**Kick-off: universal dividing head with chuck**

Jobbing shops and training workshops keep asking us for a universal dividing head with a three-jaw chuck. They bolt it to a milling table and cut gears, squares, flutes and helical grooves. We plan 400 a year at a works cost under 2,500 dollars.

It must fit what customers own:
- tailstocks of 125 mm centre height
- tables with 18 mm T-slots and M16 bolts
- Morse 4 centres
- dividing charts for 40 crank turns per spindle turn
- change gears with a 22 mm bore, 6 mm key and 24 mm width, driven from the table's left end

The chuck is the 160 mm one we already buy: 130 mm recess, 5 mm deep, three M8 threads on a 142 mm circle.

Targets:
- Every whole number of divisions up to 50 without change gears, and squares, hexagons and octagons without counting turns.
- Spindle tilts from a few degrees below level to a few past upright, set from a scale to a quarter of a degree.
- Cutting torque at the spindle: 50 Nm, while turning or held. Play must not show in the cut.
- One hand, about 50 N, turns the crank against that torque.
- Work up to 100 kg, its centre up to 300 mm from the tilt axis.
- Total mass under 110 kg, for small workshop hoists.
- With the spindle level, nothing higher than 270 mm above the table, so that arbor supports pass. Apart from bolts and whatever sits in the slot, nothing may reach below the table's face, at any setting.
- It lives in coolant and chips. The user must be able to take up wear with hand tools.

We are a machine-tool accessory maker with a good machining shop and a jobbing foundry nearby. We have no thread grinder, and no special gear-cutting tools will be bought for this job.

**Design reasoning**

**What the numbers ask for**

I design for 60 Nm at the spindle, a fifth above the brief. The heaviest work, 100 kg at 300 mm from the tilt axis, tries to tip the spindle with 981 N x 0.3 m = 294 Nm. The tilt clamp has to hold that by friction.

**Tilting inside 125 mm**

The simple layout is a fixed head on a hinged plate. Two 20 mm plates would leave 85 mm under the spindle, and the drive alone needs about 80 mm there, before any wall or clearance. So the housing itself becomes the hinge: a drum with two 179.92 mm trunnions, lying in 180 mm cradles in the base. Two straps close over them with a 0.5 mm gap under their feet, so all the screw force squeezes the trunnions. An M16 screw at 100 Nm pulls about 100 / (0.2 x 0.016) = 31 kN. Two press a trunnion with 62 kN, and at a friction of 0.1 each strap holds 2 x 0.1 x 62 kN x 0.09 m = 1.1 kNm.

Shoulders on base and housing, with 0.04 mm of play on each side, keep the spindle over the table keys. An 8 mm pin in the rear strap runs in a groove and stops the tilt at -5 and 95 degrees. Lines a degree apart on the housing and a vernier on the front strap read to 10 minutes.

**Where the crank can go**

Forty to one in one step, and holding still by itself, means a single-start worm. With 54 mm centres and a lead of 6.3 mm, its pitch diameter is 27.8 mm and its lead angle 4.1 degrees. That is below the friction angle of 5.7 degrees at a coefficient of 0.1.

A crank straight on the worm shaft fails either way. Under the spindle it sits 71 mm above the table, and a plate of 92 mm radius reaches 21 mm below the table's face. Above the spindle it sits at 179 mm, and a crank bar reaching 119 mm sweeps to 298 mm, past the 270 mm limit. So a pair of equal spur gears, module 2 with 27 teeth, brings the motion back to the tilt axis. The crank then stays in place at every tilt, and the gears stay in mesh.

**Worm and wheel without a worm hob**

At 60 Nm the teeth carry 60 / 0.0401 = 1.5 kN. A plain helical wheel comes off a standard hob, but it touches the worm at a point, and a rough contact sum gives over 1,000 MPa. That is too much for bronze. A throated wheel touches along a line, and I estimate 320 to 390 MPa, still to be tested. With no special hob, its teeth are milled on five axes to the form a hob would leave. It is CuAl10 bronze. The worm is 42CrMo4, fine-turned, nitrided and polished, since we cannot grind it. Two 51102 thrust bearings take its end force.

The worm runs in an eccentric sleeve with 5 mm of throw. A quarter turn of its lever drops the worm about 0.8 mm clear of the wheel, and the spindle turns by hand. A pin with a 1:5 taper then seats without play in one of 24 holes behind the dial. The lever returns to an adjustable stop screw, which also resets the mesh as it wears.

**Holding the spindle for the cut**

Mesh play of 0.04 mm at the wheel is about 3 minutes of arc at the work, so the spindle needs its own clamp. A screw pressing straight on the spindle would push it off centre. I use a slit ring around it, squeezed between a clamp screw and an anvil bolt, whose pushes cancel, so the squeeze does not bend the spindle. I estimate 75 Nm with 150 N on the handle.

**Counting holes**

A hole 0.05 mm out of place on the innermost circle, of 47 mm radius, gives only 0.05 / 47 / 40 rad, or 5.5 seconds of arc, at the work. Drilled holes will do. The cost aim decides the plate: one 12 mm plate with circles on both faces in place of a set. Six circles in front and twelve behind give every division to 60.

For helical work the change gears must turn the plate. Bevel gears would need their own cutters and shimming. Equal crossed helical gears, module 1.5 with 24 teeth at 45 degrees, come off an ordinary hob. The input shaft passes 51 mm under the crank axis and leaves to the left. A brass-tipped screw locks the plate for plain indexing.

**Spindle and chuck**

The spindle runs in taper roller bearings, 60 mm bore in front and 40 mm behind, with one rear nut to set them. It has a Morse 4 socket, 31.267 mm at the mouth, and a short taper that centres an iron flange for the chuck.

**Making it**

At 400 a year, sand-casting patterns pay for base, housing, cover and straps. The housing's cored chamber also saves several kilograms toward the mass limit. Cast parts get draft and 3 mm of stock on seats. The straps are ductile iron, because the screws bend them. Shafts, sleeves, flange and rings are turned from bar, with fits cut in one chucking where possible. Ordinary gears are hobbed. The crank's grip is turned from phenolic rod, as a mould would not pay. Chuck, bearings, seals, lock nuts, parallel keys and standard screws are bought.

**Order of assembly**

1. Bearing cups, direct-index pin and eccentric sleeve go into the housing. The sleeve goes before the spindle, because the wheel later overlaps it.
2. The spindle enters from the nose with dial, front cone, brake ring and wheel. The 86.2 mm wheel passes the front cup, which is 91 mm at its narrowest. The rear cone, seal and nut follow.
3. Anvil and clamp go in with the housing upside down, so the ring hangs with its pockets in line. Then the worm is screwed into mesh, followed by its lever and stop.
4. The housing is laid in the base and strapped.
5. The cover goes on with its gears, then plate, sector arms and crank.
6. Flange and chuck go on, then about 0.45 litre of oil.

**Check against the brief**

- Centre height: 125 mm by design; to be measured.
- Slots, centres, chuck: met. Keys are 17.98 mm, bolt slots 22 mm, the chuck spigot 129.98 mm.
- Change gears: met. The seat is 21.98 mm with a 6 mm key, and a 24 mm spacer gives up its place.
- 40 turns: met, by a single-start worm, 40 wheel teeth and equal spur gears.
- Divisions: met, every number to 60. From 61 on there are gaps that need change gears.
- Squares, hexagons, octagons: met by the 24 holes.
- Tilt: the stops give -5 to 95 degrees, read to 10 minutes, but -5 is missed with an ordinary M16 nut in the nose-side slot. The dial's rim comes down to 43 mm above the table there, and the nut on its washer reaches 26 + 3 + 14.8 = 43.8 mm. The base's foot must be made thinner under that nut.
- 50 Nm turning and held: to be tested; the wheel's contact stress and the ring's grip are estimates.
- Play: to be tested with the spindle clamped. Missed in helical work, where the clamp is open and about 3 minutes of mesh play remain. Before release, trial cuts must find the run-out limit for wheel and spindle at which the mesh stop can close these 0.04 mm without binding the worm, which may make the wheel dearer.
- Crank force: to be tested. I estimate the drive at 29% efficient, so 50 Nm needs 50 / 40 / 0.29 = 4.3 Nm. A grip on the crank bar would lose arm, from 96 mm down to 54 mm, as the bar is set to larger circles, and would take up to 80 N. So the grip has its own arm, milled in one piece with the crank's keyed collar, at 96 mm: 4.3 / 0.096 = 45 N on every circle. The 30 mm grip passes 125 - 96 - 15 = 14 mm above the table's face, so there is little room for more arm. That pull must still be measured, as it exceeds 50 N if the drive is less than 26% efficient.
- 100 kg work: to be tested; the straps' grip has ample margin.
- Mass: met, about 95 kg.
- Height: met, 235 mm over the straps and 244 mm over the crank bar at its farthest setting.
- Table face: met as drawn, but the gear cover's flange, and the released worm lever at its worst tilt, clear it by only about 3 mm. The flange's rim stays as cast, so its drawing still needs a casting limit inside that gap.
- Coolant and chips: to be tested. The head's own gears are enclosed, and spindle, worm and input shaft are sealed, but the crank shaft, the plate sleeve and the input shaft's outer journal have only their close fits.
- Wear: met. The mesh stop takes up about 0.35 mm, and the rear nut sets the bearings.
- Cost: not costed; the works cost must be summed against the 2,500 dollars before release. The two-faced plate, turned grip and bought chuck serve it. The milled wheel works against it, at an estimated 400 dollars; a worm hob is a special tool, which the brief rules out, so whether one may be bought later has to be asked.

The filler hole also takes a lifting eye, so it has the coarse M12 thread of the eye that most workshops own, and a 32 mm spot face for its collar. In the M12 x 1.5 thread of a taper plug, that eye would catch only on its first threads and could drop the head. An M12 bolt on a bonded seal closes the hole.

The model does not yet have three things due before release: a thinner foot under the nose-side nut, a casting limit for the rim of the cover's flange, and a run-out limit for wheel and spindle.

design.py (build123d, millimetres) builds the pieces and their assembly, and ends with product, the parts list, where each made piece names the folder of its shop programs. Its other words: bodies: what moves as one, the first standing still; joins: how the copies of a body hold; joints: a tree, each at 0 in the pose drawn; stops: copies that meet at the end of a range; loops: pins that close a linkage; couples: gears, screws, belts and cables; springs: their two ends; order: each copy with the way it comes from, and how far; show: about six seconds of the product at work; stands: false if it is held, hung or bolted down; mounted: what a wall, door or bench holds; along: threaded on before the wire is fixed; carries: the load of its use; yearly: how many are made in a year; spec: the ratings, loads, sizes and flows of such a product; lead: screwed in along its way; fills: oil, gas, sand, potting or vacuum in a vessel, not drawn; tolerances: datums, sizes and fits that matter, by piece. Part 1 of 3:

FILE: design.py
"""Universal dividing head, 40:1, with a three-jaw chuck."""
from math import acos, asin, atan2, cos, degrees, hypot, pi, radians, sin, sqrt, tan
from typing import NamedTuple

from build123d import *


CUT = Mode.SUBTRACT
PITCH = {3: 0.5, 4: 0.7, 5: 0.8, 6: 1, 8: 1.25, 10: 1.5, 12: 1.75, 16: 2}  # ISO metric coarse
KEYS = {5: (5, 3, 2.3), 6: (6, 3.5, 2.8), 8: (7, 4, 3.3)}  # DIN 6885, by width: height, depth in shaft, depth in hub
DRILL_POINT, STOCK, DRAFT = 140, 3, 1.2
RUN = 0.04  # running play, taken off the shaft
SLIP = 0.02  # play of a located fit
TIGHT, PRESS = 0.02, 0.05  # interference of a light and of a heavy press fit
TICK_DEPTH, TICK_ANGLE = 0.3, 60
LEAD_IN, LEAD_ANGLE = 1.5, 30  # at the mouths that seals and bearing cups enter


class Holes(NamedTuple):
    """Like holes: each place lies on the face, its z pointing out."""
    places: list
    d: float
    depth: float
    kind: str = "drill"  # or ream, tap, flat
    counterbore: tuple = ()
    countersink: float = 0
    fine: float = 0  # pitch, if not coarse

    @property
    def pilot(self):
        """Diameter and depth of the drilled hole."""
        if self.kind == "tap":
            pitch = self.fine or PITCH[self.d]
            return round(self.d - pitch, 1), self.depth + 3 * pitch
        return (self.d - 0.2, self.depth + 1) if self.kind == "ream" else (self.d, self.depth)


class Key(NamedTuple):
    """A parallel key on the +x side of its shaft, its middle at z."""
    shaft: float
    width: int
    length: int
    z: float

    @property
    def seat(self):
        return Plane((self.shaft / 2 - KEYS[self.width][1], 0, self.z), (0, 0, 1), (1, 0, 0)).location


class Gear(NamedTuple):
    """Involute teeth of 20 degrees, centred on z = 0; a helix is right-handed."""
    module: float
    teeth: int
    width: float
    helix: float = 0
    backlash: float = 0.1
    shift: float = 0

    @property
    def pitch_d(self):
        return self.module * self.teeth / cos(radians(self.helix))

    @property
    def tip_d(self):
        return self.pitch_d + 2 * self.module * (1 + self.shift)


def polar(r, angle):
    return r * cos(radians(angle)), r * sin(radians(angle))


def circle_of(n, r, z, start=0, down=False):
    return [Pos(*polar(r, start + 360 * k / n), z) * Rot(180 * down, 0, 0) for k in range(n)]


def radial(r, angle, z):
    """A place on a round face: its z points out, its x along the axis."""
    return Rot(0, 0, angle) * Plane((r, 0, z), (0, 0, 1), (1, 0, 0)).location


def steps(z, *lengths, edge=0.5, bore=False):
    """A turned outline (diameter, z) from lengths (diameter, up to z, [chamfer]); free corners are chamfered."""
    way, points = -1 if bore else 1, []
    sizes = [None, *(length[0] for length in lengths), None]
    for before, (d, end, *own), after in zip(sizes, lengths, sizes[2:]):
        most = own[0] if own else edge
        a, b = (most if other is None else max(min(most, way * (d - other) / 2), 0) for other in (before, after))
        points += [(d - 2 * way * a, z), (d, z + a), (d, end - b), (d - 2 * way * b, end)]
        z = end
    return list(dict.fromkeys((round(d, 4), round(z, 4)) for d, z in points))


def grooved(outline, *grooves):
    """The outline with square grooves (root diameter, from z, width)."""
    for root, z, width in grooves:
        k = sum(point[1] < z for point in outline)
        d = outline[k][0]
        outline = [*outline[:k], (d, z), (root, z), (root, z + width), (d, z + width), *outline[k:]]
    return outline


def lead_in(d):
    """The outline of the cone that opens a bore d, whose mouth is at z = 0."""
    return [(d, -LEAD_IN), (d + 2 * LEAD_IN * tan(radians(LEAD_ANGLE)), 0)]


# Heights z on the crank side count from the spindle axis toward the operator, those on the spindle from the tilt axis.
CENTRE_HEIGHT, TILT = 125, (-5, 95)
SPINDLE_AXIS = Plane((0, 0, 0), (0, 0, -1), (1, 0, 0)).location
TILT_AXIS, FLIP = Pos(0, 0, CENTRE_HEIGHT) * Rot(90, 0, 0), Rot(180, 0, 0)

# Base
FOOT_X, FOOT_H, BASE_Y, UPRIGHT_X, UPRIGHT_Y, FOOT_BLEND = 136, 26, 110, 121, 76.5, 13
CRADLE_D, SHOULDER, SHOULDER_D, CLAMP_GAP = 180, 78, 210, 0.5
BASE_TOP = CENTRE_HEIGHT - CLAMP_GAP
BED_X, BED_H, BOLT_SLOT, BOLT_X = 94, 40, 22, 113
TROUGH = [(226, 45), (SHOULDER_D, 73), (170, 76)]  # the spindle's tail swings through it
TABLE_KEY, TABLE_KEY_X, KEY_SEAT, KEY_SEAT_CORNER = (30, 18, 10), 76, (44, 18, 5), 6.5  # for T-slot 18, DIN 650
KEY_TAPS = Holes([Pos(x, 0, KEY_SEAT[2]) * FLIP for x in (-TABLE_KEY_X, TABLE_KEY_X)], 6, 15, "tap")
TABLE_KEY_HOLE = Holes([Pos(0, 0, TABLE_KEY[2])], 6.6, TABLE_KEY[2], counterbore=(11, 6.5))
LABEL, LABEL_PITCH = (64, 18, 1), 56
LABEL_AT = Plane((FOOT_X, 66, 11), (0, 1, 0), (1, 0, 0)).location
LABEL_TAPS = Holes([LABEL_AT * p for p in circle_of(2, LABEL_PITCH / 2, 0)], 3, 7, "tap")

# Straps
STRAP_R, STRAP_W, STRAP_Y, EAR_H, STRAP_SCREW_X = 110, 30, 94, 41, 104
STRAP_SEAT = steps(-STRAP_W / 2, (CRADLE_D, STRAP_W / 2), bore=True)
STRAP_HOLES = Holes([Pos(x, EAR_H + 25, 0) * Rot(-90, 0, 0) for x in (-STRAP_SCREW_X, STRAP_SCREW_X)], 17, EAR_H + 25, counterbore=(25, 27))
STRAP_TAPS = Holes([Pos(x, y, BASE_TOP) for y in (-STRAP_Y, STRAP_Y) for x in (-STRAP_SCREW_X, STRAP_SCREW_X)], 16, 29, "tap")
POINTER, POINTER_CORNER = (16, 22, 4), 4
POINTER_SEAT = (2 * POINTER[0], POINTER[1] + 0.1, POINTER_CORNER - 0.5)
POINTER_HOLE = Holes([Pos(-2, 0, POINTER[2])], 4.5, POINTER[2], countersink=9)
READ_ANGLE = 145  # where the tilt is read and stopped
VERNIER_AT = radial(99, READ_ANGLE, -7.5) * Rot(0, 0, 180)
VERNIER_TAP = Holes([VERNIER_AT * Pos(-2, 0, 0)], 4, 11, "tap")
STOP_HOLE = Holes([radial(STRAP_R, READ_ANGLE, 0)], 8, 22, "ream")

# Worm drive
CENTRES, WORM_LEAD, WORM_HALF = 54, 6.3, 15
WORM_D, WORM_ROOT, WORM_GAP, WORM_FLANK = 31.8, 22.8, 1.4, tan(radians(20))  # the flanks are fine-turned, nitrided and polished in place of ground
WHEEL_TEETH, WHEEL_D, WHEEL_W, THROAT_R, BACKLASH = 40, 86.2, 20, 11.9, 0.04  # the throated teeth are milled to the form that a worm hob leaves
WHEEL_GAPS = [360 * (k + 0.5) / WHEEL_TEETH for k in range(WHEEL_TEETH)]
SPUR, HELICAL = Gear(2, 27, 16, shift=-0.15), Gear(1.5, 24, 16, 45)  # the shift lets the spur pair close by 0.9 as the worm is set deeper
SPUR_Z, HELICAL_Z, INPUT_DROP = 132, 174, 51
THROW, THROW_ANGLE, SLEEVE_ANGLE = 5, 35, 135
RELEASE, WEAR_ANGLE = 90, 8  # the sleeve turns from the mesh stop until the worm is clear; with the stop backed off, it takes up 0.35 of wear
WORM_IN_SLEEVE = polar(THROW, THROW_ANGLE)
SLEEVE_AT = Pos(0, -CENTRES) * Rot(0, 0, SLEEVE_ANGLE) * Pos(*polar(-THROW, THROW_ANGLE))
CRANK_ANGLE = 3
WORM_ANGLE = 180 - CRANK_ANGLE

# Swivel housing
DRUM_D, BAND_D, BAND_Z, BOSS_D, NOSE_FACE = 198, 205, 59, 140, 93
FRONT, BACK, TAIL_FACE = 118, -112, -91
CHAMBER_R, CHAMBER_Z, CHAMBER_X = 84, 76, (-50, 48)
COVER_RING = (176, 112.4, 3.2)
TRUNNION_D = CRADLE_D - 2 * RUN
HOUSING = grooved(steps(BACK, (TRUNNION_D, RUN - SHOULDER, 1), (BAND_D, SHOULDER - RUN), (TRUNNION_D, FRONT, 1)), COVER_RING)
TILT_TICK_R, TILT_TICKS = 0.3, [(READ_ANGLE - k, 4 + 2 * (k % 5 == 0) + 2 * (k % 10 == 0)) for k in range(-10, 116)]
VERNIER_LINES, LINE_L = [BAND_D / 2 * sin(radians(k * 11 / 6)) for k in range(-3, 4)], 4.5  # reads to 10 minutes
POINTER_AT = Plane((NOSE_FACE + 0.5 - POINTER[0] / 2, 68, 0), (1, 0, 0), (0, 1, 0)).location
FRONT_CUP, REAR_CUP, SLEEVE_D, CLAMP_AT = 56.25, -60, 50, (33.5, 36)
SPINDLE_BORES = [(98, NOSE_FACE, 40), (110 - TIGHT, NOSE_FACE, FRONT_CUP),  # M7 seat of bearing 30212
                 (60, TAIL_FACE, -40), (68 - TIGHT, TAIL_FACE, REAR_CUP), (72 - TIGHT, TAIL_FACE, TAIL_FACE + 8)]  # and of bearing 32008 and its seal
DIRECT_R, DIRECT_ANGLE, DIRECT_X, DIRECT_THROW = 62, 7.5, 66, 4  # direct indexing
DIRECT_BACK, DIRECT_UP = polar(DIRECT_R, DIRECT_ANGLE)
KNOB_AT, KEEPER_OFFSET = Pos(DIRECT_X, DIRECT_UP, BACK) * FLIP, 17.5
SLEEVE_RING, GLAND_D = (SLEEVE_D, BACK + 0.5, 3), 54  # the O-ring goes in from behind, and the lever shuts it in
MOUTHS = [(SPINDLE_BORES[1][0], SPINDLE_AXIS * Pos(0, 0, NOSE_FACE)), (SPINDLE_BORES[4][0], SPINDLE_AXIS * Pos(0, 0, TAIL_FACE) * FLIP),
          (SPINDLE_BORES[3][0], SPINDLE_AXIS * Pos(0, 0, SPINDLE_BORES[4][2]) * FLIP), (GLAND_D, SLEEVE_AT * Pos(0, 0, BACK) * FLIP), (16, KNOB_AT * Pos(0, 0, -3))]
LEVER_SLOT_R, LEVER_SLOT_ANGLE, LEVER_SLOT_W, LEVER_RIM = 38, -15, 9, 12
SLOT_START = LEVER_SLOT_ANGLE - RELEASE + degrees((LEVER_SLOT_W - 8) / 2 / LEVER_SLOT_R)
STOP_BLOCK, STOP_BLOCK_PITCH, MESH_REACH = (32, 12, 13), 20, 16  # carries the mesh stop screw
STOP_BLOCK_AT = SLEEVE_AT * Rot(0, 0, SLOT_START) * Pos(LEVER_SLOT_R, -LEVER_RIM - MESH_REACH, BACK) * FLIP
GROOVE_R, GROOVE_W = 84, 8.2  # the ends of this groove stop the tilt; rear strap and cradle cover it
GROOVE_ENDS = Holes([radial(CRADLE_D / 2, READ_ANGLE - tilt, -STRAP_Y) for tilt in TILT], GROOVE_W, CRADLE_D / 2 - GROOVE_R + 1)
OILERS = [Pos(78, -24, BACK) * FLIP, Pos(-79, 0, BACK) * FLIP]  # each feeds the pool between a spindle bearing and its seal
HOUSING_HOLES = {
    "crank pilot": Holes([Pos(0, 0, FRONT)], 16, 24, "ream"),
    "oil way": Holes([Pos(-24, -75, FRONT)], 8, 50),
    "filler": Holes([radial(DRUM_D / 2, 90, 0)], 12, 19, "tap", (32, 1.5)),  # with its plug out, it takes a lifting eye M12, whose collar bears on the spot face
    "oiler": Holes(OILERS, 8, 10, "ream"),
    "bearing feed": Holes(OILERS, 6, 80),
    "pointer": Holes([POINTER_AT * Pos(-2, 0, 0)], 4, 7.5, "tap"),
    "clamp": Holes([Pos(*CLAMP_AT, BACK) * FLIP], 12, 40, "tap"),
    "anvil": Holes([Pos(*CLAMP_AT, FRONT)], 12, 46, "tap", (13, 18)),
    "direct knob": Holes([KNOB_AT], 16, 49, "ream", (26.5, 3)),
    "direct pin": Holes([SPINDLE_AXIS * Pos(DIRECT_BACK, DIRECT_UP, NOSE_FACE)], 8, 38, "ream"),
    "knob keeper": Holes([KNOB_AT * Pos(0, KEEPER_OFFSET)], 6, 13, "tap"),
    "stop block": Holes([STOP_BLOCK_AT * p for p in circle_of(2, STOP_BLOCK_PITCH / 2, 0)], 5, 14, "tap"),
    "lever clamp": Holes([SLEEVE_AT * Pos(*polar(LEVER_SLOT_R, LEVER_SLOT_ANGLE), BACK) * FLIP], 8, 17, "tap")}

# Spindle, dial and chuck flange
TAIL, DIAL_BACK, DISC_FRONT, DIAL_FRONT, SPINDLE_FACE, CHUCK_BACK = -107, 94, 104, 131, 153, 167
SHORT_TAPER, SHORT_SLOPE, NOSE_END = 53.975, 1 / 4, SPINDLE_FACE + 11
MT4, MT3, SPINDLE_BORE, TANG_ROOM = (31.267, 0.0519), (23.825, 0.0502), 20.2, (26.5, 122)  # Morse sockets, DIN 228: mouth and slope; each runs out in its standard's bore
JOURNAL, SPINDLE_THREADS = 60 + TIGHT, [(40, 1.5, TAIL, -89), (50, 1.5, -31, -16)]
BRAKE_D, BRAKE_Z, WHEEL_SEAT = 58, (15, 52), 52  # seats of the brake ring and the worm wheel
TAIL_RING = (37.5, -83.5, 2)  # seals under the spacer when the spindle stands upright
SPINDLE = [*grooved(steps(TAIL, (40, -89, 1), (37.6, -86), (40, -56), (44, -31), (50, -16, 1), (47.6, -13), (WHEEL_SEAT + TIGHT, BRAKE_Z[0]),
                          (BRAKE_D - RUN, BRAKE_Z[1]), (JOURNAL, DIAL_FRONT, 0.4), (100, SPINDLE_FACE, 1)), TAIL_RING),
           (SHORT_TAPER, SPINDLE_FACE), (SHORT_TAPER - SHORT_SLOPE * (NOSE_END - SPINDLE_FACE), NOSE_END)]
REAR_SOCKET = [(MT3[0], TAIL), (SPINDLE_BORE, TAIL + (MT3[0] - SPINDLE_BORE) / MT3[1])]
FRONT_SOCKET = [(SPINDLE_BORE, NOSE_END - TANG_ROOM[1]), (TANG_ROOM[0], NOSE_END - TANG_ROOM[1]), (TANG_ROOM[0], NOSE_END - (MT4[0] - TANG_ROOM[0]) / MT4[1]), (MT4[0], NOSE_END)]
WHEEL_KEY, DIAL_KEY = Key(WHEEL_SEAT, 8, 25, 1), Key(60, 8, 20, 117)
NOSE_SCREW_R = 37.5
NOSE_TAPS = Holes(circle_of(3, NOSE_SCREW_R, SPINDLE_FACE, 30), 10, 25, "tap")
WHEEL_BLANK = steps(-15, (66, -WHEEL_W / 2), (WHEEL_D, WHEEL_W / 2, 0), (66, 15))
WHEEL_BORE = steps(-15, (WHEEL_KEY.shaft, 15), bore=True)
SPACER, SPACER_BORE = steps(0, (50, 12)), steps(0, (40.05, 12), bore=True)
DIAL_D, DISC_D, DIAL_SCREW_R, DIAL_SCREW_ANGLE = 142, 136, 59, 45
DIAL = steps(DIAL_BACK, (DIAL_D, DIAL_FRONT), edge=0.4)
DIAL_BORE = steps(DIAL_BACK, (DISC_D + 0.4, DISC_FRONT), (JOURNAL + SLIP, DIAL_FRONT, 1), bore=True)
DIAL_TICK_R, DIAL_TICKS = 0.25, [(k, 5 + 2 * (k % 5 == 0) + 3 * (k % 10 == 0)) for k in range(360)]
DIAL_HOLES = [Holes(circle_of(3, DIAL_SCREW_R, DIAL_FRONT, DIAL_SCREW_ANGLE), 6.6, 28, counterbore=(12, 6.5)),
              Holes(circle_of(3, DIAL_SCREW_R, DIAL_FRONT, DIAL_SCREW_ANGLE + 60), 5, 28, "ream")]
NOSE_RING = (104, 84, 4.7)  # on the disc's hub: it enters the housing with the spindle, and shuts the front bearing
DISC = grooved(steps(80, (80, 81.5, 0), (109.6, DIAL_BACK), (DISC_D, DISC_FRONT)), NOSE_RING)
DISC_BORE = steps(80, (JOURNAL + SLIP, DISC_FRONT), bore=True)
DIRECT_MOUTH, DIRECT_TAPER = 7, 1 / 5  # the pin seats in these tapers without play
DIRECT_HOLES = Holes(circle_of(24, DIRECT_R, DIAL_BACK, DIRECT_ANGLE, down=True), 5.5, 11)
DIRECT_SEAT = [(DIRECT_HOLES.d, (DIRECT_HOLES.d - DIRECT_MOUTH) / DIRECT_TAPER), (DIRECT_MOUTH, 0)]
DISC_HOLES = [Holes(circle_of(3, DIAL_SCREW_R, DISC_FRONT, DIAL_SCREW_ANGLE), 6, 12, "tap"),
              Holes(circle_of(3, DIAL_SCREW_R, DISC_FRONT, DIAL_SCREW_ANGLE + 60), 5, 11, "ream")]
CHUCK_D, CHUCK_L, CHUCK_BORE, RECESS_D, CHUCK_SCREW_R = 160, 87, 45, 130, 71  # plain chuck 160: recess 130, 3 x M8 on 142
JAW_W, JAW_L, JAW_OPEN, JAW_STEPS, PINION_D, PINION_Z = 22, 64, 16, ((64, 10), (41, 22), (17, 34)), 38, 33
FLANGE_END, NOTCH_W, NOTCH_DEPTH = CHUCK_BACK + 4, 17, 9
FLANGE = steps(SPINDLE_FACE, (CHUCK_D, CHUCK_BACK), (RECESS_D - SLIP, FLANGE_END))
FLANGE_BORE = [(SHORT_TAPER, SPINDLE_FACE), (SHORT_TAPER - SHORT_SLOPE * (FLANGE_END - SPINDLE_FACE), FLANGE_END)]
FLANGE_HOLES = Holes(circle_of(3, NOSE_SCREW_R, FLANGE_END, 30), 11, 19, counterbore=(17.5, 10.5))
CHUCK_HOLES = Holes(circle_of(3, CHUCK_SCREW_R, SPINDLE_FACE + NOTCH_DEPTH, 90, down=True), 9, 10)  # their screws take a short-arm key

# Worm shaft, eccentric sleeve and its lever
# Two thrust bearings 51102 in the oil, one each side of the sleeve's rear journal, are drawn together without end play by the worm nut.
SLEEVE_FRONT, LEVER_T, WINDOW_L, WINDOW_FLOOR = FRONT + 3, 14, 66, 4
THRUST_WALL = (-66, -44)
THRUST_BORE = 15  # bore of the shaft washer
THRUST_OD = 28  # outside diameter of the housing washer
THRUST_H = 9  # height
THRUST_HB = 16  # bore of the housing washer, clear of the shaft
THRUST_R = 0.3  # smallest corner radius of the washers
THRUST_BALL = 4.762  # ball diameter
THRUST_N = 12  # balls
WORM_TAIL, WORM_SEAL, WORM_RING = THRUST_BORE, (20, 30, 7), (12.5, -121, 2)
NUT_FACE = BACK - LEVER_T - 3
SPUR_BACK, SPUR_FRONT = SPUR_Z - SPUR.width / 2, SPUR_Z + SPUR.width / 2
WORM_CLIP, WORM_THREAD = (19, SPUR_FRONT, 1.3), (12, 1, NUT_FACE - 10, NUT_FACE + 1)
WORM_SHAFT = grooved(steps(WORM_THREAD[2], (12, WORM_THREAD[3], 0.7), (10.4, NUT_FACE + 3), (WORM_TAIL - RUN, THRUST_WALL[1] + THRUST_H, 1), (22, -WORM_HALF, 0.2),
                           (WORM_D, WORM_HALF, 0), (22, 28), (WORM_D, 80), (34 - RUN, SPUR_BACK), (20 - SLIP, SPUR_FRONT + 4)), WORM_RING, WORM_CLIP)
SPUR_KEY = Key(20, 6, 14, SPUR_Z)
WORM_SPACER = steps(NUT_FACE, (WORM_SEAL[0], THRUST_WALL[0] - THRUST_H - 4), (24, THRUST_WALL[0] - THRUST_H))
WORM_SPACER_BORE = steps(NUT_FACE, (WORM_TAIL, WORM_SPACER[-1][1]), bore=True)
SLEEVE_FLOAT = 0.2  # end play under the flange; the lever, clamped on the housing, locates the sleeve
SLEEVE = steps(BACK, (SLEEVE_D - RUN, FRONT + SLEEVE_FLOAT, 1), (56, SLEEVE_FRONT))
SLEEVE_BORES = [(34, 78), (33.4, -WINDOW_L / 2), (THRUST_OD + 1, THRUST_WALL[1]), (WORM_TAIL, THRUST_WALL[0])]  # diameter, down to z
SEAL_BORE = [*((d, BACK - z) for d, z in lead_in(WORM_SEAL[1] - TIGHT)[::-1]), (WORM_SEAL[1] - TIGHT, BACK + LEAD_IN + WORM_SEAL[2]), (THRUST_OD + 1, BACK + LEAD_IN + WORM_SEAL[2] + 0.5),
             (THRUST_OD + 1, THRUST_WALL[0])]
SLEEVE_OIL = Holes([radial(SLEEVE_D / 2, 260 - SLEEVE_ANGLE, THRUST_WALL[0] - 4)], 5, 14)
SLEEVE_TAPS = Holes([Pos(*polar(19, THROW_ANGLE + 180 + angle), BACK) * FLIP for angle in (-75, 0, 75)], 5, 13, "tap")
LEVER_HUB_R, LEVER_BLEND, LEVER_HANDLE = 30, 7, polar(60, 15)
HANDLE_THREAD = (12, 1.25, 0.5 - LEVER_T, -2)
HANDLE = [*steps(HANDLE_THREAD[2], (12, HANDLE_THREAD[3], 0.8), (10.2, 0, 0)), (15, 0), (18, 51), (0, 60, -9)]
LEVER_HOLES = [Holes([Pos(p.position.X, p.position.Y) * FLIP for p in SLEEVE_TAPS.places], 5.5, LEVER_T + 0.5, counterbore=(10, 5.5)),
               Holes([Pos(*WORM_IN_SLEEVE) * FLIP], WORM_SEAL[0] + 1, LEVER_T + 0.5, "flat")]
LEVER_SEAT = Holes([Pos(*LEVER_HANDLE) * FLIP], 12, LEVER_T + 3, "tap", fine=HANDLE_THREAD[1])
STOP_BLOCK_HOLES = Holes(circle_of(2, STOP_BLOCK_PITCH / 2, STOP_BLOCK[2]), 5.5, STOP_BLOCK[2])
MESH_TAP = Holes([Pos(0, STOP_BLOCK[1] / 2, STOP_BLOCK[2] / 2) * Rot(-90, 0, 0)], 6, STOP_BLOCK[1] + 2, "tap")

# Spindle clamp and direct-index pin
# The clamp screw squeezes a slit ring shut round the spindle, against the tip of the anvil bolt; both tips bear on the floors of pockets.
# The handle swings all round, over the direct knob and past the worm lever, so the anvil is never reset.
BRAKE_OFFSET, BRAKE_SLIT, BRAKE_LUG = 4, 3, 10
BRAKE = steps(BRAKE_Z[0] + 0.2, (78, BRAKE_Z[1] - 0.2))
BRAKE_BORE = steps(BRAKE[0][1], (BRAKE_D, BRAKE[-1][1]), bore=True)
BRAKE_POCKETS = Holes([Pos(side * (BRAKE_LUG + 21), CLAMP_AT[1], CLAMP_AT[0]) * Rot(0, side * 90, 0) for side in (-1, 1)], 13, 21, "flat")
CLAMP_THREAD = (12, PITCH[12], 70, 108)
CLAMP_SCREW = steps(0, (9.6, CLAMP_THREAD[2]), (12, CLAMP_THREAD[3], 1.2), (9.4, 111), (20, 134), (28, 156, 1))
CLAMP_SEAT = Holes([radial(14, 0, 145)], 12, 19, "tap", (16, 3), fine=HANDLE_THREAD[1])
DIRECT_SWING = 150  # of the knob: the pin is home before its crank reaches dead centre, and its taper locks itself
DIRECT_STROKE, DIRECT_TIP, DIRECT_SLOT = DIRECT_THROW * (1 - cos(radians(DIRECT_SWING))), 30.5, (4.1, 3)
DIRECT_TIP_D = DIRECT_MOUTH - DIRECT_TAPER * (DIRECT_X - DIRECT_THROW + DIRECT_TIP + DIRECT_STROKE - DIAL_BACK)
DIRECT_PIN = [(7.4, -6), (8 - SLIP, -5.7), (8 - SLIP, DIRECT_TIP - (8 - SLIP - DIRECT_TIP_D) / DIRECT_TAPER), (DIRECT_TIP_D, DIRECT_TIP)]
KNOB_RING = (13.5, 98, 2)
DIRECT_KNOB = grooved(steps(66, (16 - RUN, -BACK - 3), (26, -BACK - 0.25, 0.3), (16, 120), (22, 133, 1)), KNOB_RING)
KNOB_CRANK = Holes([Pos(-DIRECT_THROW, 0, 66) * FLIP], 4, 9, "ream")
KNOB_FINGER = Holes([radial(8, 90 + degrees(asin((10 + 4) / 2 / KEEPER_OFFSET)), 116)], 4, 17, "ream")  # lies on the keeper screw's head with the pin out, and points up with it in

# Gear cover
COVER_R, NECK_R, RIM_R, COVER_STEP, PLATE_FACE, HALF_FLANGE_R = 102.5, 96, 100, 144, 228, 122
PLATE_D, PLATE_T, PLATE_HUB = 184, 12, 38
PLATE_BACK = PLATE_FACE - PLATE_T
PLATE_THRUST = PLATE_BACK - 7
HELICAL_BACK, HELICAL_FRONT = HELICAL_Z - HELICAL.width / 2, HELICAL_Z + HELICAL.width / 2
ROOM_R, WEB_BACK, HUB_D, HUB_BACK = 86, 204, 48, HELICAL_FRONT + 0.1
COVER_SEAT = steps(BASE_Y, (CRADLE_D, SPUR_FRONT + 2, 1), (2 * ROOM_R - 2, SPUR_FRONT + 3, 0), bore=True)
COVER_BORE = steps(HUB_BACK, (PLATE_HUB, PLATE_THRUST), (74, PLATE_BACK - 1), (PLATE_D + 2, PLATE_FACE), bore=True)
LUG_X, LUG_W, LUG_BACK, LOCK_Z = 122, 22, 208, 218
GLASS_AT = Pos(86, -57, HELICAL_Z) * Rot(0, 90, 0)
INPUT_AT, PAD, PAD_D, PAD_SCREW_R = Pos(0, -INPUT_DROP, HELICAL_Z) * Rot(0, -90, 0), 122, 76, 31
COVER_SCREWS = [polar(111, angle) for angle in (-26, -56, -86, -116)]
COVER_TAPS = Holes([Pos(x, -BASE_Y, CENTRE_HEIGHT + y) * Rot(90, 0, 0) for x, y in COVER_SCREWS], 8, 19, "tap")
COVER_HOLES = {
    "flange": Holes([Pos(x, y, COVER_STEP + 2) for x, y in COVER_SCREWS], 9, 36, counterbore=(14, 12)),
    "lock": Holes([radial(LUG_X, 0, LOCK_Z)], 12, 33, "tap"),
    "oil way": Holes([GLASS_AT], 18, 36),
    "glass": Holes([GLASS_AT], 28, 10, "flat"),
    "spigot": Holes([INPUT_AT * Pos(0, 0, PAD)], 40, 22, "flat"),
    "input": Holes([INPUT_AT * Pos(0, 0, PAD)], 26, 68, "flat"),
    "bracket": Holes([INPUT_AT * p for p in circle_of(3, PAD_SCREW_R, PAD, 30)], 6, 15, "tap"),
    "drain": Holes([radial(NECK_R, -90, 190)], 8, 13, "tap", fine=1)}  # for a plug DIN 906
INPUT_MOUTH = (COVER_HOLES["input"].d, INPUT_AT * Pos(0, 0, PAD - COVER_HOLES["spigot"].depth))

# Input shaft for the change gears
BRACKET_END, INPUT_END = 278, 322
BRACKET = steps(PAD - 16, (40 - SLIP, PAD), (PAD_D, PAD + 12, 1), (50, 226, 2), (44, BRACKET_END, 1))
BRACKET_BORE = steps(PAD - 16, (28, BRACKET_END - 70), (26, BRACKET_END, 0), bore=True)
BRACKET_HOLES = Holes(circle_of(3, PAD_SCREW_R, PAD, 30, down=True), 6.6, 13)
BRACKET_OILERS = Holes([radial(25, 180, z) for z in (150, 217)], 8, 14, "ream")  # for the thrust collar and the outer journal
OIL_GROOVE, OIL_GROOVE_AT = (60, 4), radial(12.2, 0, 242)  # spreads the oil along that journal
INPUT_CLIP, INPUT_RING = (19, -HELICAL.width / 2 - 1.3, 1.3), (22, 90, 3.2)  # the shaft lies at the oil level
INPUT_SHAFT = grooved(steps(-12, (20 - SLIP, HELICAL.width / 2), (26 - RUN, PAD - 21.95), (36, PAD - 16.05), (26 - RUN, BRACKET_END + 0.5), (22 - SLIP, INPUT_END - 0.5)), INPUT_CLIP, INPUT_RING)
INPUT_KEY, CHANGE_KEY = Key(20, 6, 14, 0), Key(22, 6, 32, 300)  # keyed shaft 22, DIN 6885
INPUT_TAP = Holes([Pos(0, 0, INPUT_END - 0.5)], 8, 17, "tap")
CHANGE_GEAR = (290, 314)  # a change gear takes the spacer's place, and is clamped between the two collars
INNER_COLLAR, GEAR_SPACER, OUTER_COLLAR = steps(BRACKET_END + 0.5, (42, 283), (34, CHANGE_GEAR[0])), steps(CHANGE_GEAR[0], (42, CHANGE_GEAR[1])), steps(CHANGE_GEAR[1], (34, INPUT_END))
END_WASHER, END_WASHER_BORE = steps(0, (42, 6, 1)), [(9, 0), (9, 1.5), (18, 6)]

# Index plate and sector
ARM_T, ARM_R, ARM_L, ARM_ROOT, ARM_TIP, ARM_BEVEL = 8, 43, 90, 11, 6, 2.5
ARM_LAP, ARM_LAP_X, ARM_BEVEL_X = 4.5, ARM_R + 1, ARM_R + 6
CAP_SEAT, CAP_FRONT = PLATE_FACE + ARM_T + 2.2, 245
PLATE_CLIP, CAP_THREAD = (30.3, HELICAL_BACK - 1.6, 1.6), (36, 1, CAP_FRONT, CAP_SEAT + 1.6)
PLATE_SLEEVE = grooved(steps(SPUR_FRONT + 0.1, (32 - SLIP, HELICAL_FRONT), (PLATE_HUB - RUN - SLIP, PLATE_THRUST), (72, PLATE_BACK), (PLATE_HUB - RUN, CAP_SEAT, 0.2), (34.4, CAP_THREAD[3]), (36, CAP_FRONT, 0.7)), PLATE_CLIP)
PLATE_SLEEVE_BORE = steps(SPUR_FRONT + 0.1, (22, CAP_FRONT), edge=0, bore=True)
PLATE_KEY, PLATE_SCREW_R = Key(32, 5, 12, HELICAL_Z), 29
PLATE_TAPS = Holes(circle_of(3, PLATE_SCREW_R, PLATE_BACK), 5, 9, "tap")
PLATE, PLATE_BORE = steps(0, (PLATE_D, PLATE_T)), steps(0, (PLATE_HUB, PLATE_T), bore=True)
FIRST_CIRCLE, INDEX_HOLE = 54, 3
FRONT_CIRCLES = (FIRST_CIRCLE, 6.4, (54, 57, 58, 59, 62, 66))  # first radius, step, holes
BACK_CIRCLES = (47, 3.8, (24, 37, 39, 41, 42, 43, 46, 47, 49, 51, 53, 75))  # with the front they give every division to 60, and the usual ones to 220
PLATE_SINK, PLATE_SCREW_DOWN = 16, 2.4
PLATE_HOLES = [[*(Holes(circle_of(n, first + k * step, z, down=not z), INDEX_HOLE, 4.5) for k, n in enumerate(counts)),
                Holes(circle_of(3, PLATE_SCREW_R, z, down=not z), 5.5, PLATE_T / 2 + 1, countersink=PLATE_SINK)]
               for (first, step, counts), z in ((FRONT_CIRCLES, PLATE_T), (BACK_CIRCLES, 0))]
LOWER_ARM_ANGLE, SPAN, SPANS = 195, 82, (10, 330)
ARM_SCREW_R, ARM_SCREW_ANGLE, ARM_SLOT, ARM_RECESS = 29, 242, 4.2, (8.5, 1.5)
ARM_TAP = Holes([Pos(*polar(ARM_SCREW_R, ARM_SCREW_ANGLE), ARM_LAP)], 4, 6, "tap")
CAP = [(81, CAP_SEAT - 1.9), (82, CAP_SEAT - 1.4), (82, CAP_SEAT), (42, CAP_FRONT, -70)]
CAP_BORE = steps(CAP_SEAT - 1.9, (70, CAP_SEAT), (36, CAP_FRONT), edge=0, bore=True)
CAP_HOLE = Holes([Pos(ARM_SCREW_R, 0, CAP_FRONT)], 7, 8, "flat")  # takes a pin spanner, and the key of the sector screw

# Crank
BAR_BACK, BAR_FRONT, BAR_W, BAR_TAIL, GRIP_X = 255, 269, 38, -72, -96
GRIP_ARM_W, GRIP_ARM_T, GRIP_BOSS_D = 20, 8, 24  # the grip's arm is one piece with the collar, so it keeps its length on every circle
BAR_SLOT, TONGUE = (-64, 25.5, 20), (36, 19.9, 13)
CRANK_CLIP, CRANK_THREAD, COLLAR_BACK = (19, SPUR_BACK - 1.3, 1.3), (16, PITCH[16], 289, 268), CAP_FRONT + 0.1
CRANK_SHAFT = grooved(steps(96, (16 - RUN, FRONT + 1), (20 - SLIP, SPUR_FRONT), (22 - RUN, COLLAR_BACK, 0.2), (16 - SLIP, 265), (13, 268), (16, 289, 1.3)), CRANK_CLIP)
CRANK_KEY = Key(16, 5, 16, 255)
CRANK_OIL = [Holes([Pos(0, 0, 289)], 8, 10, "ream"), Holes([Pos(0, 0, 289)], 5, 56), Holes([radial(11, 0, 236)], 3, 10)]
COLLAR = steps(COLLAR_BACK, (40, BAR_BACK + TONGUE[2]))
COLLAR_BORE = steps(COLLAR_BACK, (CRANK_KEY.shaft, BAR_BACK + TONGUE[2]), bore=True)
GRIP_TAP = Holes([Pos(GRIP_X, 0, BAR_FRONT)], 10, 25, "tap")
GRIP = [(24, BAR_FRONT + 0.3), (30, 325, -520), (30, 350), (28, 351)]
GRIP_BORE = steps(BAR_FRONT + 0.3, (14, 343), (22, 351), edge=0, bore=True)
GRIP_THREAD, GRIP_SLOT = (10, PITCH[10], BAR_BACK, BAR_FRONT - 2.2), (2.5, 3)
GRIP_SCREW = [*steps(BAR_BACK, (10, GRIP_THREAD[3], 1), (7.8, BAR_FRONT), (13.8, 343.3, 0.2), (21, 348, 0)), (0, 352, -16)]
STROKE, SPRING_Z, SPRING_L, BARREL_END, CROSS_PIN_Z, KNOB_END = 14, 272, 43, 345, 333, 365
BARREL_THREAD, BARREL_HEX, PARK_SLOT = (20, 1.5, BAR_BACK, BAR_FRONT - 2.5), (27, 280), (3.2, 14)
BARREL = steps(241, (17, BAR_BACK), (20, BAR_FRONT - 2.5, 1), (17.6, BAR_FRONT), (31, BARREL_HEX[1], 1.8), (19.9, BARREL_END))
BARREL_HOLES = [Holes([Pos(0, 0, 241) * FLIP], 12, SPRING_Z + SPRING_L - 241, "flat"), Holes([Pos(0, 0, BARREL_END)], 8.1, 32)]
INDEX_PIN = [(INDEX_HOLE - 0.8, PLATE_FACE - 4), (INDEX_HOLE - RUN, PLATE_FACE - 3.2), (INDEX_HOLE - RUN, PLATE_FACE + 6), (12 - RUN, 241), (12 - RUN, SPRING_Z),
             *steps(SPRING_Z, (9, SPRING_Z + SPRING_L - STROKE), (8 - SLIP, KNOB_END - 0.5), edge=0)]
SPRING_WIRE, SPRING_D = 1.1, 11.6
KNURLS = [(308, 323), (339, 354)]
PLUNGER_KNOB = [(26, 303), (34, 307), (34, 323), (32, 324), (32, 338), (34, 339), (34, 354), (31, 355.5), (31, KNOB_END - 1.5), (28, KNOB_END)]
PLUNGER_KNOB_BORE = steps(303, (20, BARREL_END), (8, KNOB_END), edge=0, bore=True)
CROSS_HOLE = Holes([radial(16, -90, CROSS_PIN_Z)], 3, 33)  # its pin also parks the plunger on the barrel's end
SHOE_H = 4
SHOE = steps(0, (8, SHOE_H), (5.03, 10), edge=0.3)  # soft tip of the plate lock
SHOE_HOLE = Holes([Pos(0, 0, SHOE_H) * FLIP], 5, 7, "ream")
LOCK_THREAD = (12, PITCH[12], SHOE_H, 43)
LOCK_SCREW = steps(SHOE_H, (12, 43, 1.2), (9.4, 46), (39, 59, 1))

# Bought parts
FRONT_BEARING, REAR_BEARING = (60, 110, 23.75, 22, 19, 91), (40, 68, 19, 19, 14.5, 56.5)  # ISO 355: bore, outside, width, cone, cup, raceway
CIRCLIPS = {19: (2.6, 4, 4, 2, 3.6), 30.3: (3.6, 5.2, 5, 2.5, 4.7)}  # DIN 471, by groove: band, lug height and width, hole, gap
SCREWS = {"Strap screw": ("ISO4762", 16, 65), "Key screw": ("ISO4762", 6, 16), "Cover screw": ("ISO4762", 8, 40), "Bracket screw": ("ISO4762", 6, 25),
          "Dial screw": ("ISO4762", 6, 30), "Nose screw": ("ISO4762", 10, 25), "Chuck screw": ("ISO4762", 8, 20), "Block screw": ("ISO4762", 5, 25), "Lever screw": ("ISO4762", 5, 20),
          "Lever clamp screw": ("ISO4762", 8, 30), "Plate screw": ("ISO10642", 5, 16), "Pointer screw": ("ISO10642", 4, 10), "End screw": ("ISO10642", 8, 20),
          "Sector screw": ("ISO7380", 4, 6), "Keeper screw": ("ISO4762", 6, 12), "Label screw": ("ISO7380", 3, 6)}
BOLTS = {"Anvil bolt": (12, 120, 18, 7.5), "Mesh stop screw": (6, 30, 10, 4), "Filler plug": (12, 25, 18, 7.5)}  # ISO 4017: thread, length, flats, head
FILLER_SEAL = (12.7, 18, 1.5)  # bore, outside, thickness


# Features
def turned(outside, inside=None, mode=Mode.ADD):
    """Revolves outlines (diameter, z, [radius of the arc that leads there]) about z."""
    inside = inside or [(0, outside[0][1]), (0, outside[-1][1])]
    points = [*outside, *inside[::-1], outside[0]]
    with BuildSketch(Plane.XZ, mode=Mode.PRIVATE) as section:
        with BuildLine():
            for (d0, z0, *_), (d1, z1, *arc) in zip(points, points[1:]):
                if (d0, z0) != (d1, z1):
                    (RadiusArc if arc else Line)((d0 / 2, z0), (d1 / 2, z1), *arc)
        make_face()
    revolve(section.sketch.faces(), Axis.Z, mode=mode)


def round_piece(outside, inside=None):
    with BuildPart() as piece:
        turned(outside, inside)
    return piece.part


def rod(d, z0, z1, at=Location(), mode=Mode.ADD):
    with Locations(at * Pos(0, 0, (z0 + z1) / 2)):
        Cylinder(d / 2, abs(z1 - z0), mode=mode)


def drill(*groups, angle=DRILL_POINT):
    tools = []
    for holes in groups:
        d, depth = holes.pilot
        point = 0 if holes.kind == "flat" else d / 2 / tan(radians(angle / 2))
        outline = [(0, -depth - point), (d, -depth), (d, -holes.depth), (holes.d, -holes.depth)]
        if holes.counterbore:
            outline += [(holes.d, -holes.counterbore[1]), (holes.counterbore[0], -holes.counterbore[1])]
        if holes.countersink:
            outline += [(holes.d, (holes.d - holes.countersink) / 2), (holes.countersink, 0)]
        tool = round_piece([*outline, (outline[-1][0], 0.1)])
        tools += [place * tool for place in holes.places]
    add(tools, mode=CUT, clean=False)


def key_seat(key):
    with BuildSketch(key.seat, mode=Mode.PRIVATE) as slot:
        SlotOverall(key.length, key.width)
    extrude(slot.sketch, key.width, mode=CUT)


def keyway(key):
    Box(key.shaft / 2 + KEYS[key.width][2], key.width, 1000, align=(Align.MIN, Align.CENTER, Align.CENTER), mode=CUT)


def engrave(r, ticks, at):
    """V-lines (angle, length) along z, in a face at radius r."""
    half = 2 * TICK_DEPTH * tan(radians(TICK_ANGLE / 2))
    vee = Face(Wire.make_polygon([(r - TICK_DEPTH, 0), (r + TICK_DEPTH, -half), (r + TICK_DEPTH, half)]))
    add([at * Rot(0, 0, angle) * Solid.extrude(vee, (0, 0, length)) for angle, length in ticks], mode=CUT, clean=False)


def scale_lines(r, ticks, z, line_r, way=1):
    """Round-bottomed lines (angle, length) that run that way from z, in a round face of radius r."""
    add([Pos(*polar(r + line_r / 3, angle), min(z, z + way * length)) * Solid.make_cylinder(line_r, length) for angle, length in ticks], mode=CUT, clean=False)


def open_mouths(*mouths):
    add([at * round_piece(lead_in(d)) for d, at in mouths], mode=CUT, clean=False)


def drafted(plane, u, v, reach=130):
    """Trims a casting to the ranges u and v of its parting plane, with draft to both sides."""
    with BuildSketch(plane, mode=Mode.PRIVATE) as parting:
        with Locations((sum(u) / 2, sum(v) / 2)):
            Rectangle(u[1] - u[0], v[1] - v[0])
    extrude(parting.sketch, reach, both=True, taper=DRAFT, mode=Mode.INTERSECT)


def toothed(gear):
    """The toothed rim, with a tooth on +x halfway across."""
    r, pressure = gear.pitch_d / 2, acos(1 / hypot(1, tan(radians(20)) / cos(radians(gear.helix))))
    base, root, tip = r * cos(pressure), r - (1.25 - gear.shift) * gear.module, gear.tip_d / 2
    twist = degrees(gear.width * tan(radians(gear.helix)) / r)
    start = max(base, root)

    def half(radius):
        roll = acos(min(base / radius, 1))
        return degrees(pi / 2 / gear.teeth + (gear.shift * gear.module * tan(pressure) - gear.backlash / 2) / r + tan(pressure) - pressure - tan(roll) + roll)

    with BuildLine(mode=Mode.PRIVATE) as rim:
        for k in range(gear.teeth):
            centre = 360 * k / gear.teeth - twist / 2
            for side in (-1, 1):
                ThreePointArc([polar(q, centre + side * half(q)) for q in (start, r - 0.2 * gear.module, tip)])
                if start > root:
                    Line([polar(q, centre + side * half(q)) for q in (root, start)])
            CenterArc((0, 0), tip, centre - half(tip), 2 * half(tip))
            CenterArc((0, 0), root, centre + half(root), 360 / gear.teeth - 2 * half(root))
    face = Pos(0, 0, -gear.width / 2) * Face(Wire.combine(rim.edges())[0])
    add(Solid.extrude_linear_with_rotation(face, face.center(), (0, 0, gear.width), twist) if twist else Solid.extrude(face, (0, 0, gear.width)))


# Frame
def base_casting():
    lean, top = tan(radians(DRAFT)), BASE_TOP + STOCK
    with BuildPart() as base:
        with BuildSketch(Plane.XZ) as side:
            heel = UPRIGHT_X + lean * (top - FOOT_H)
            Polygon((0, -STOCK), (FOOT_X + STOCK, -STOCK), (FOOT_X + STOCK - 1, FOOT_H), (heel, FOOT_H), (UPRIGHT_X, top), (0, top), align=None)
            fillet(side.vertices().sort_by_distance((heel, FOOT_H))[0], FOOT_BLEND)
            mirror(about=Plane.YZ)
        extrude(amount=BASE_Y + 10, both=True)
        with BuildSketch(Plane.YZ) as end:
            heel = UPRIGHT_Y - lean * (top - FOOT_H)
            Polygon((0, -STOCK), (BASE_Y + 2.5 + lean * top, -STOCK), (BASE_Y + 2.5, top), (UPRIGHT_Y, top), (heel, FOOT_H), (0, FOOT_H), align=None)
            fillet(end.vertices().sort_by_distance((heel, FOOT_H))[0], FOOT_BLEND)
            mirror(about=Plane.YZ)
        extrude(amount=FOOT_X + 10, both=True, mode=Mode.INTERSECT)
        with BuildSketch(Plane.XZ) as bed:
            Polygon((0, 0), (BED_X + 14, 0), (BED_X + 14, FOOT_H), (BED_X + 2, FOOT_H), (BED_X, BED_H), (0, BED_H), align=None)
            fillet(bed.vertices().sort_by_distance((BED_X + 2, FOOT_H))[0], 10)
            fillet(bed.vertices().sort_by_distance((BED_X, BED_H))[0], 4)
            mirror(about=Plane.YZ)
        extrude(amount=STRAP_Y, both=True)
        add(TILT_AXIS * round_piece([(d, -y) for d, y in TROUGH[::-1]] + TROUGH), mode=CUT)
        rod(CRADLE_D - 2 * STOCK, -FOOT_X, FOOT_X, Pos(0, 0, 4) * TILT_AXIS, CUT)
    return base.part


def make_base():
    with BuildPart() as base:
        add(base_casting())
        Box(2 * FOOT_X, 2 * BASE_Y, BASE_TOP, align=(Align.CENTER, Align.CENTER, Align.MIN), mode=Mode.INTERSECT)
        rod(CRADLE_D, -BASE_Y, BASE_Y, TILT_AXIS, CUT)
        rod(SHOULDER_D, -SHOULDER, SHOULDER, TILT_AXIS, CUT)
        with BuildSketch():
            with GridLocations(2 * FOOT_X, 0, 2, 1):
                SlotCenterToCenter(2 * (FOOT_X - BOLT_X), BOLT_SLOT)
        extrude(amount=BED_H, mode=CUT)
        with BuildSketch():
            with GridLocations(2 * TABLE_KEY_X, 0, 2, 1):
                RectangleRounded(*KEY_SEAT[:2], KEY_SEAT_CORNER)
        extrude(amount=KEY_SEAT[2], mode=CUT)
        drill(KEY_TAPS, STRAP_TAPS, COVER_TAPS, LABEL_TAPS)
    return base.part


def make_table_key():
    with BuildPart() as key:
        Box(TABLE_KEY[0], TABLE_KEY[1] - SLIP, TABLE_KEY[2], align=(Align.CENTER, Align.CENTER, Align.MIN))
        fillet(key.edges().filter_by(Axis.Z), 1)
        drill(TABLE_KEY_HOLE)
    return key.part


def make_rating_plate():
    with BuildPart() as plate:
        with BuildSketch():
            RectangleRounded(*LABEL[:2], 1)
            with GridLocations(LABEL_PITCH, 0, 2, 1):
                Circle(1.7, mode=CUT)
        extrude(amount=LABEL[2])
    return plate.part


def strap_casting():
    lean = STRAP_W / 2 * tan(radians(DRAFT))
    with BuildPart() as strap:
        turned([(2 * STRAP_R, 0), (2 * (STRAP_R - lean), STRAP_W / 2)])
        with BuildSketch():
            RectangleRounded(2 * UPRIGHT_X, 2 * EAR_H, 3)
        extrude(amount=STRAP_W / 2, taper=DRAFT)
        fillet(strap.edges().group_by(Axis.Z)[-1], 2.5)
        turned([(CRADLE_D - 2 * STOCK, 0), (CRADLE_D - 2 * (STOCK - lean), STRAP_W / 2)], mode=CUT)
        split(bisect_by=Plane((0, -STOCK, 0), z_dir=(0, 1, -tan(radians(DRAFT)))))
        mirror(about=Plane.XY)
    return strap.part


def plain_strap():
    with BuildPart() as strap:
        add(strap_casting())
        split(bisect_by=Plane.ZX)
        turned(STRAP_SEAT, mode=CUT)
        drill(STRAP_HOLES)
    return strap.part


def pointer_seat(at):
    with BuildSketch(at * Pos(POINTER[0] / 2, 0)) as seat:
        RectangleRounded(*POINTER_SEAT)
    return seat.sketch


def make_front_strap():
    with BuildPart() as strap:
        add(plain_strap())
        extrude(pointer_seat(VERNIER_AT), 15, mode=CUT)
        drill(VERNIER_TAP)
    return strap.part


def make_rear_strap():
    with BuildPart() as strap:
        add(plain_strap())
        drill(STOP_HOLE)
    return strap.part


def make_pointer(lines=(0,)):
    with BuildPart() as pointer:
        Box(*POINTER, align=(Align.CENTER, Align.CENTER, Align.MIN))
        fillet(pointer.edges().filter_by(Axis.Z).group_by(Axis.X)[0], POINTER_CORNER)
        drill(POINTER_HOLE)
        for y in lines:
            engrave(POINTER[2], [(0, LINE_L)], Pos(POINTER[0] / 2, y) * Rot(0, -90, 0))
    return pointer.part


def make_tilt_vernier():
    return make_pointer(VERNIER_LINES)


def housing_casting():
    """The outside as cast."""
    with BuildPart() as housing:
        rod(DRUM_D, -100, 100)
        add(SPINDLE_AXIS * round_piece([(BOSS_D + 3, 30), (BOSS_D - 1, 115)]))
        fillet(housing.edges().filter_by(GeomType.BSPLINE), 6)
        Box(300, 300, 2 * BAND_Z, mode=Mode.INTERSECT)
        end = [(DRUM_D - 4, BAND_Z - 4), (BAND_D + 2 * STOCK, BAND_Z + 2), (BAND_D + 2 * STOCK, SHOULDER + 2), (CRADLE_D + 2 * STOCK, SHOULDER + 6), (CRADLE_D + 2 * STOCK, 130)]
        add([round_piece(end), FLIP * round_piece(end)])
        drafted(Plane.ZX, (BACK - 5, FRONT + 5), (TAIL_FACE - 4, NOSE_FACE + 4))
    return housing.part


def housing_core():
    with BuildPart() as core:
        Cylinder(CHAMBER_R, 2 * CHAMBER_R)
        drafted(Plane.ZX, (-CHAMBER_Z, CHAMBER_Z), CHAMBER_X)
        fillet([e for e in core.edges() if abs(e.center().Y) > 1], 5)
        rod(SPINDLE_BORES[0][0] - 2 * STOCK, 30, NOSE_FACE + 40, SPINDLE_AXIS)
        rod(SPINDLE_BORES[2][0] - 2 * STOCK, TAIL_FACE - 40, -30, SPINDLE_AXIS)
    return core.part


def make_housing():
    with BuildPart() as housing:
        add(housing_casting())
        add(housing_core(), mode=CUT)
        for end in ([p for p in HOUSING if p[1] < 0] + [(BAND_D, 1 - BAND_Z)], [(BAND_D, BAND_Z - 1)] + [p for p in HOUSING if p[1] > 0]):
            turned([(240, end[0][1]), (240, end[-1][1])], end, CUT)
        with Locations((TAIL_FACE, 0, BACK)):
            Box(NOSE_FACE - TAIL_FACE, 300, FRONT - BACK, align=(Align.MIN, Align.CENTER, Align.MIN), mode=Mode.INTERSECT)
        for bore in SPINDLE_BORES:
            rod(*bore, SPINDLE_AXIS, CUT)
        rod(SLEEVE_D, BACK, FRONT, SLEEVE_AT, CUT)
        rod(GLAND_D, BACK, sum(SLEEVE_RING[1:]), SLEEVE_AT, CUT)
        with BuildSketch(Plane.XZ.rotated((0, 0, READ_ANGLE - TILT[1]))):
            with Locations((CRADLE_D / 2, -STRAP_Y)):
                Rectangle(CRADLE_D - 2 * GROOVE_R, GROOVE_W + 0.4)
        revolve(axis=Axis.Z, revolution_arc=TILT[1] - TILT[0], mode=CUT)
        extrude(pointer_seat(POINTER_AT), 15, mode=CUT)
        drill(GROOVE_ENDS, *HOUSING_HOLES.values(), angle=118)
        open_mouths(*MOUTHS)
        scale_lines(BAND_D / 2, TILT_TICKS, SHOULDER, TILT_TICK_R, -1)
    return housing.part

def cover_casting():
    """The outside as cast."""
    back, front = BASE_Y - 8, PLATE_FACE + 8
    with BuildPart() as flange:
        rod(2 * HALF_FLANGE_R, back, COVER_STEP + 8)
        drafted(Plane.YZ, (-130, 1.5), (back, COVER_STEP + 2))
        fillet([e for e in flange.edges() if e.center().Z > BASE_Y and abs(e.center().X) > 1], 2.5)
    with BuildPart() as lug:
        with BuildSketch(Plane.XY.offset(LUG_BACK - 4)) as plan:
            Circle(RIM_R - 0.5)
            Polygon((0, -LUG_W / 2 - 3), (LUG_X, -LUG_W / 2), (LUG_X, LUG_W / 2), (0, LUG_W / 2 + 3), align=None)
            fillet(plan.vertices().group_by(Axis.X)[-2], 8)
            fillet(plan.vertices().group_by(Axis.X)[-1], 2)
        extrude(amount=front - LUG_BACK + 4)
        drafted(Plane.YZ, (-130, 130), (LUG_BACK - 2, front + 8))
    with BuildPart() as cover:
        with BuildSketch(Plane.XZ) as wall:
            Polygon((0, back), (COVER_R, back), (COVER_R, COVER_STEP), (NECK_R, COVER_STEP + 5), (NECK_R, LUG_BACK - 12), (RIM_R, LUG_BACK - 4), (RIM_R, front), (0, front), align=None)
            fillet(wall.vertices().filter_by_position(Axis.Y, COVER_STEP, LUG_BACK), 5)
        revolve(axis=Axis.Z)
        add([flange.part, lug.part])
        add(GLASS_AT * round_piece([(46, -50), (42, -3), (36, 0, -3)]))
        add(INPUT_AT * round_piece([(PAD_D + 5, 15), (PAD_D, PAD + STOCK)]))
        drafted(Plane.YZ, (-140, 140), (BASE_Y - 5, PLATE_FACE + 5))
    return cover.part


def cover_core():
    return round_piece([(2 * ROOM_R, BASE_Y - 35), (2 * ROOM_R, WEB_BACK - 5), (2 * ROOM_R - 10, WEB_BACK, -5), (HUB_D + 12, WEB_BACK), (HUB_D + 4, WEB_BACK - 4, -4),
                        (HUB_D, HUB_BACK - STOCK), (32, HUB_BACK - STOCK), (32, PLATE_BACK + 2), (PLATE_D - 4, PLATE_BACK + 2), (PLATE_D - 4, PLATE_FACE + 30)])


def make_gear_cover():
    with BuildPart() as cover:
        add(cover_casting())
        add(cover_core(), mode=CUT)
        with Locations((-PAD, 0, BASE_Y)):
            Box(300, 300, PLATE_FACE - BASE_Y, align=(Align.MIN, Align.CENTER, Align.MIN), mode=Mode.INTERSECT)
        turned(COVER_SEAT, mode=CUT)
        rod(HUB_D + 10, HUB_BACK - 5, HUB_BACK, mode=CUT)
        turned(COVER_BORE, mode=CUT)
        drill(*COVER_HOLES.values())
        open_mouths(INPUT_MOUTH)
    return cover.part


# Spindle
def make_spindle():
    with BuildPart() as spindle:
        turned(SPINDLE, REAR_SOCKET + FRONT_SOCKET)
        key_seat(WHEEL_KEY)
        key_seat(DIAL_KEY)
        drill(NOSE_TAPS)
    return spindle.part


def wheel_flank(side, h, z):
    """The point of the wheel that the worm's flank touches with its point h toward the wheel and z aside; the gap lies on +x."""
    rise, rho = WORM_LEAD / 2 / pi, hypot(h, z)
    pitch_r = WHEEL_TEETH * rise
    along = side * ((WORM_LEAD - WORM_GAP + BACKLASH) / 2 - WORM_FLANK * (rho - WORM_ROOT / 2)) + rise * atan2(z, h)
    slope = side * WORM_FLANK * h / rho + rise * z / rho ** 2
    contact = (h + pitch_r - CENTRES) / slope  # here the flank's normal passes through the pitch point
    return Vector(CENTRES - h, contact, z).rotate(Axis.Z, degrees((along - contact) / pitch_r))


def wheel_gap():
    sections = []
    for z in (k * (WHEEL_W + 1) / 8 for k in range(-4, 5)):
        rim, tip = CENTRES - WHEEL_D / 2, sqrt((WORM_D / 2 + 0.1) ** 2 - z ** 2)
        left, right = ([wheel_flank(side, tip + (rim - tip) * k / 3, z) for k in range(4)] for side in (-1, 1))
        root = (left[0] + right[0]) / 2 - Vector(0.4 * (right[0] - left[0]).length, 0)
        sides = left[::-1], [left[0], root, right[0]], right, [right[-1], left[-1]]
        sections.append(Wire([Edge.make_spline(points, parameters=list(range(len(points)))) for points in sides]))
    return Solid.make_loft(sections)
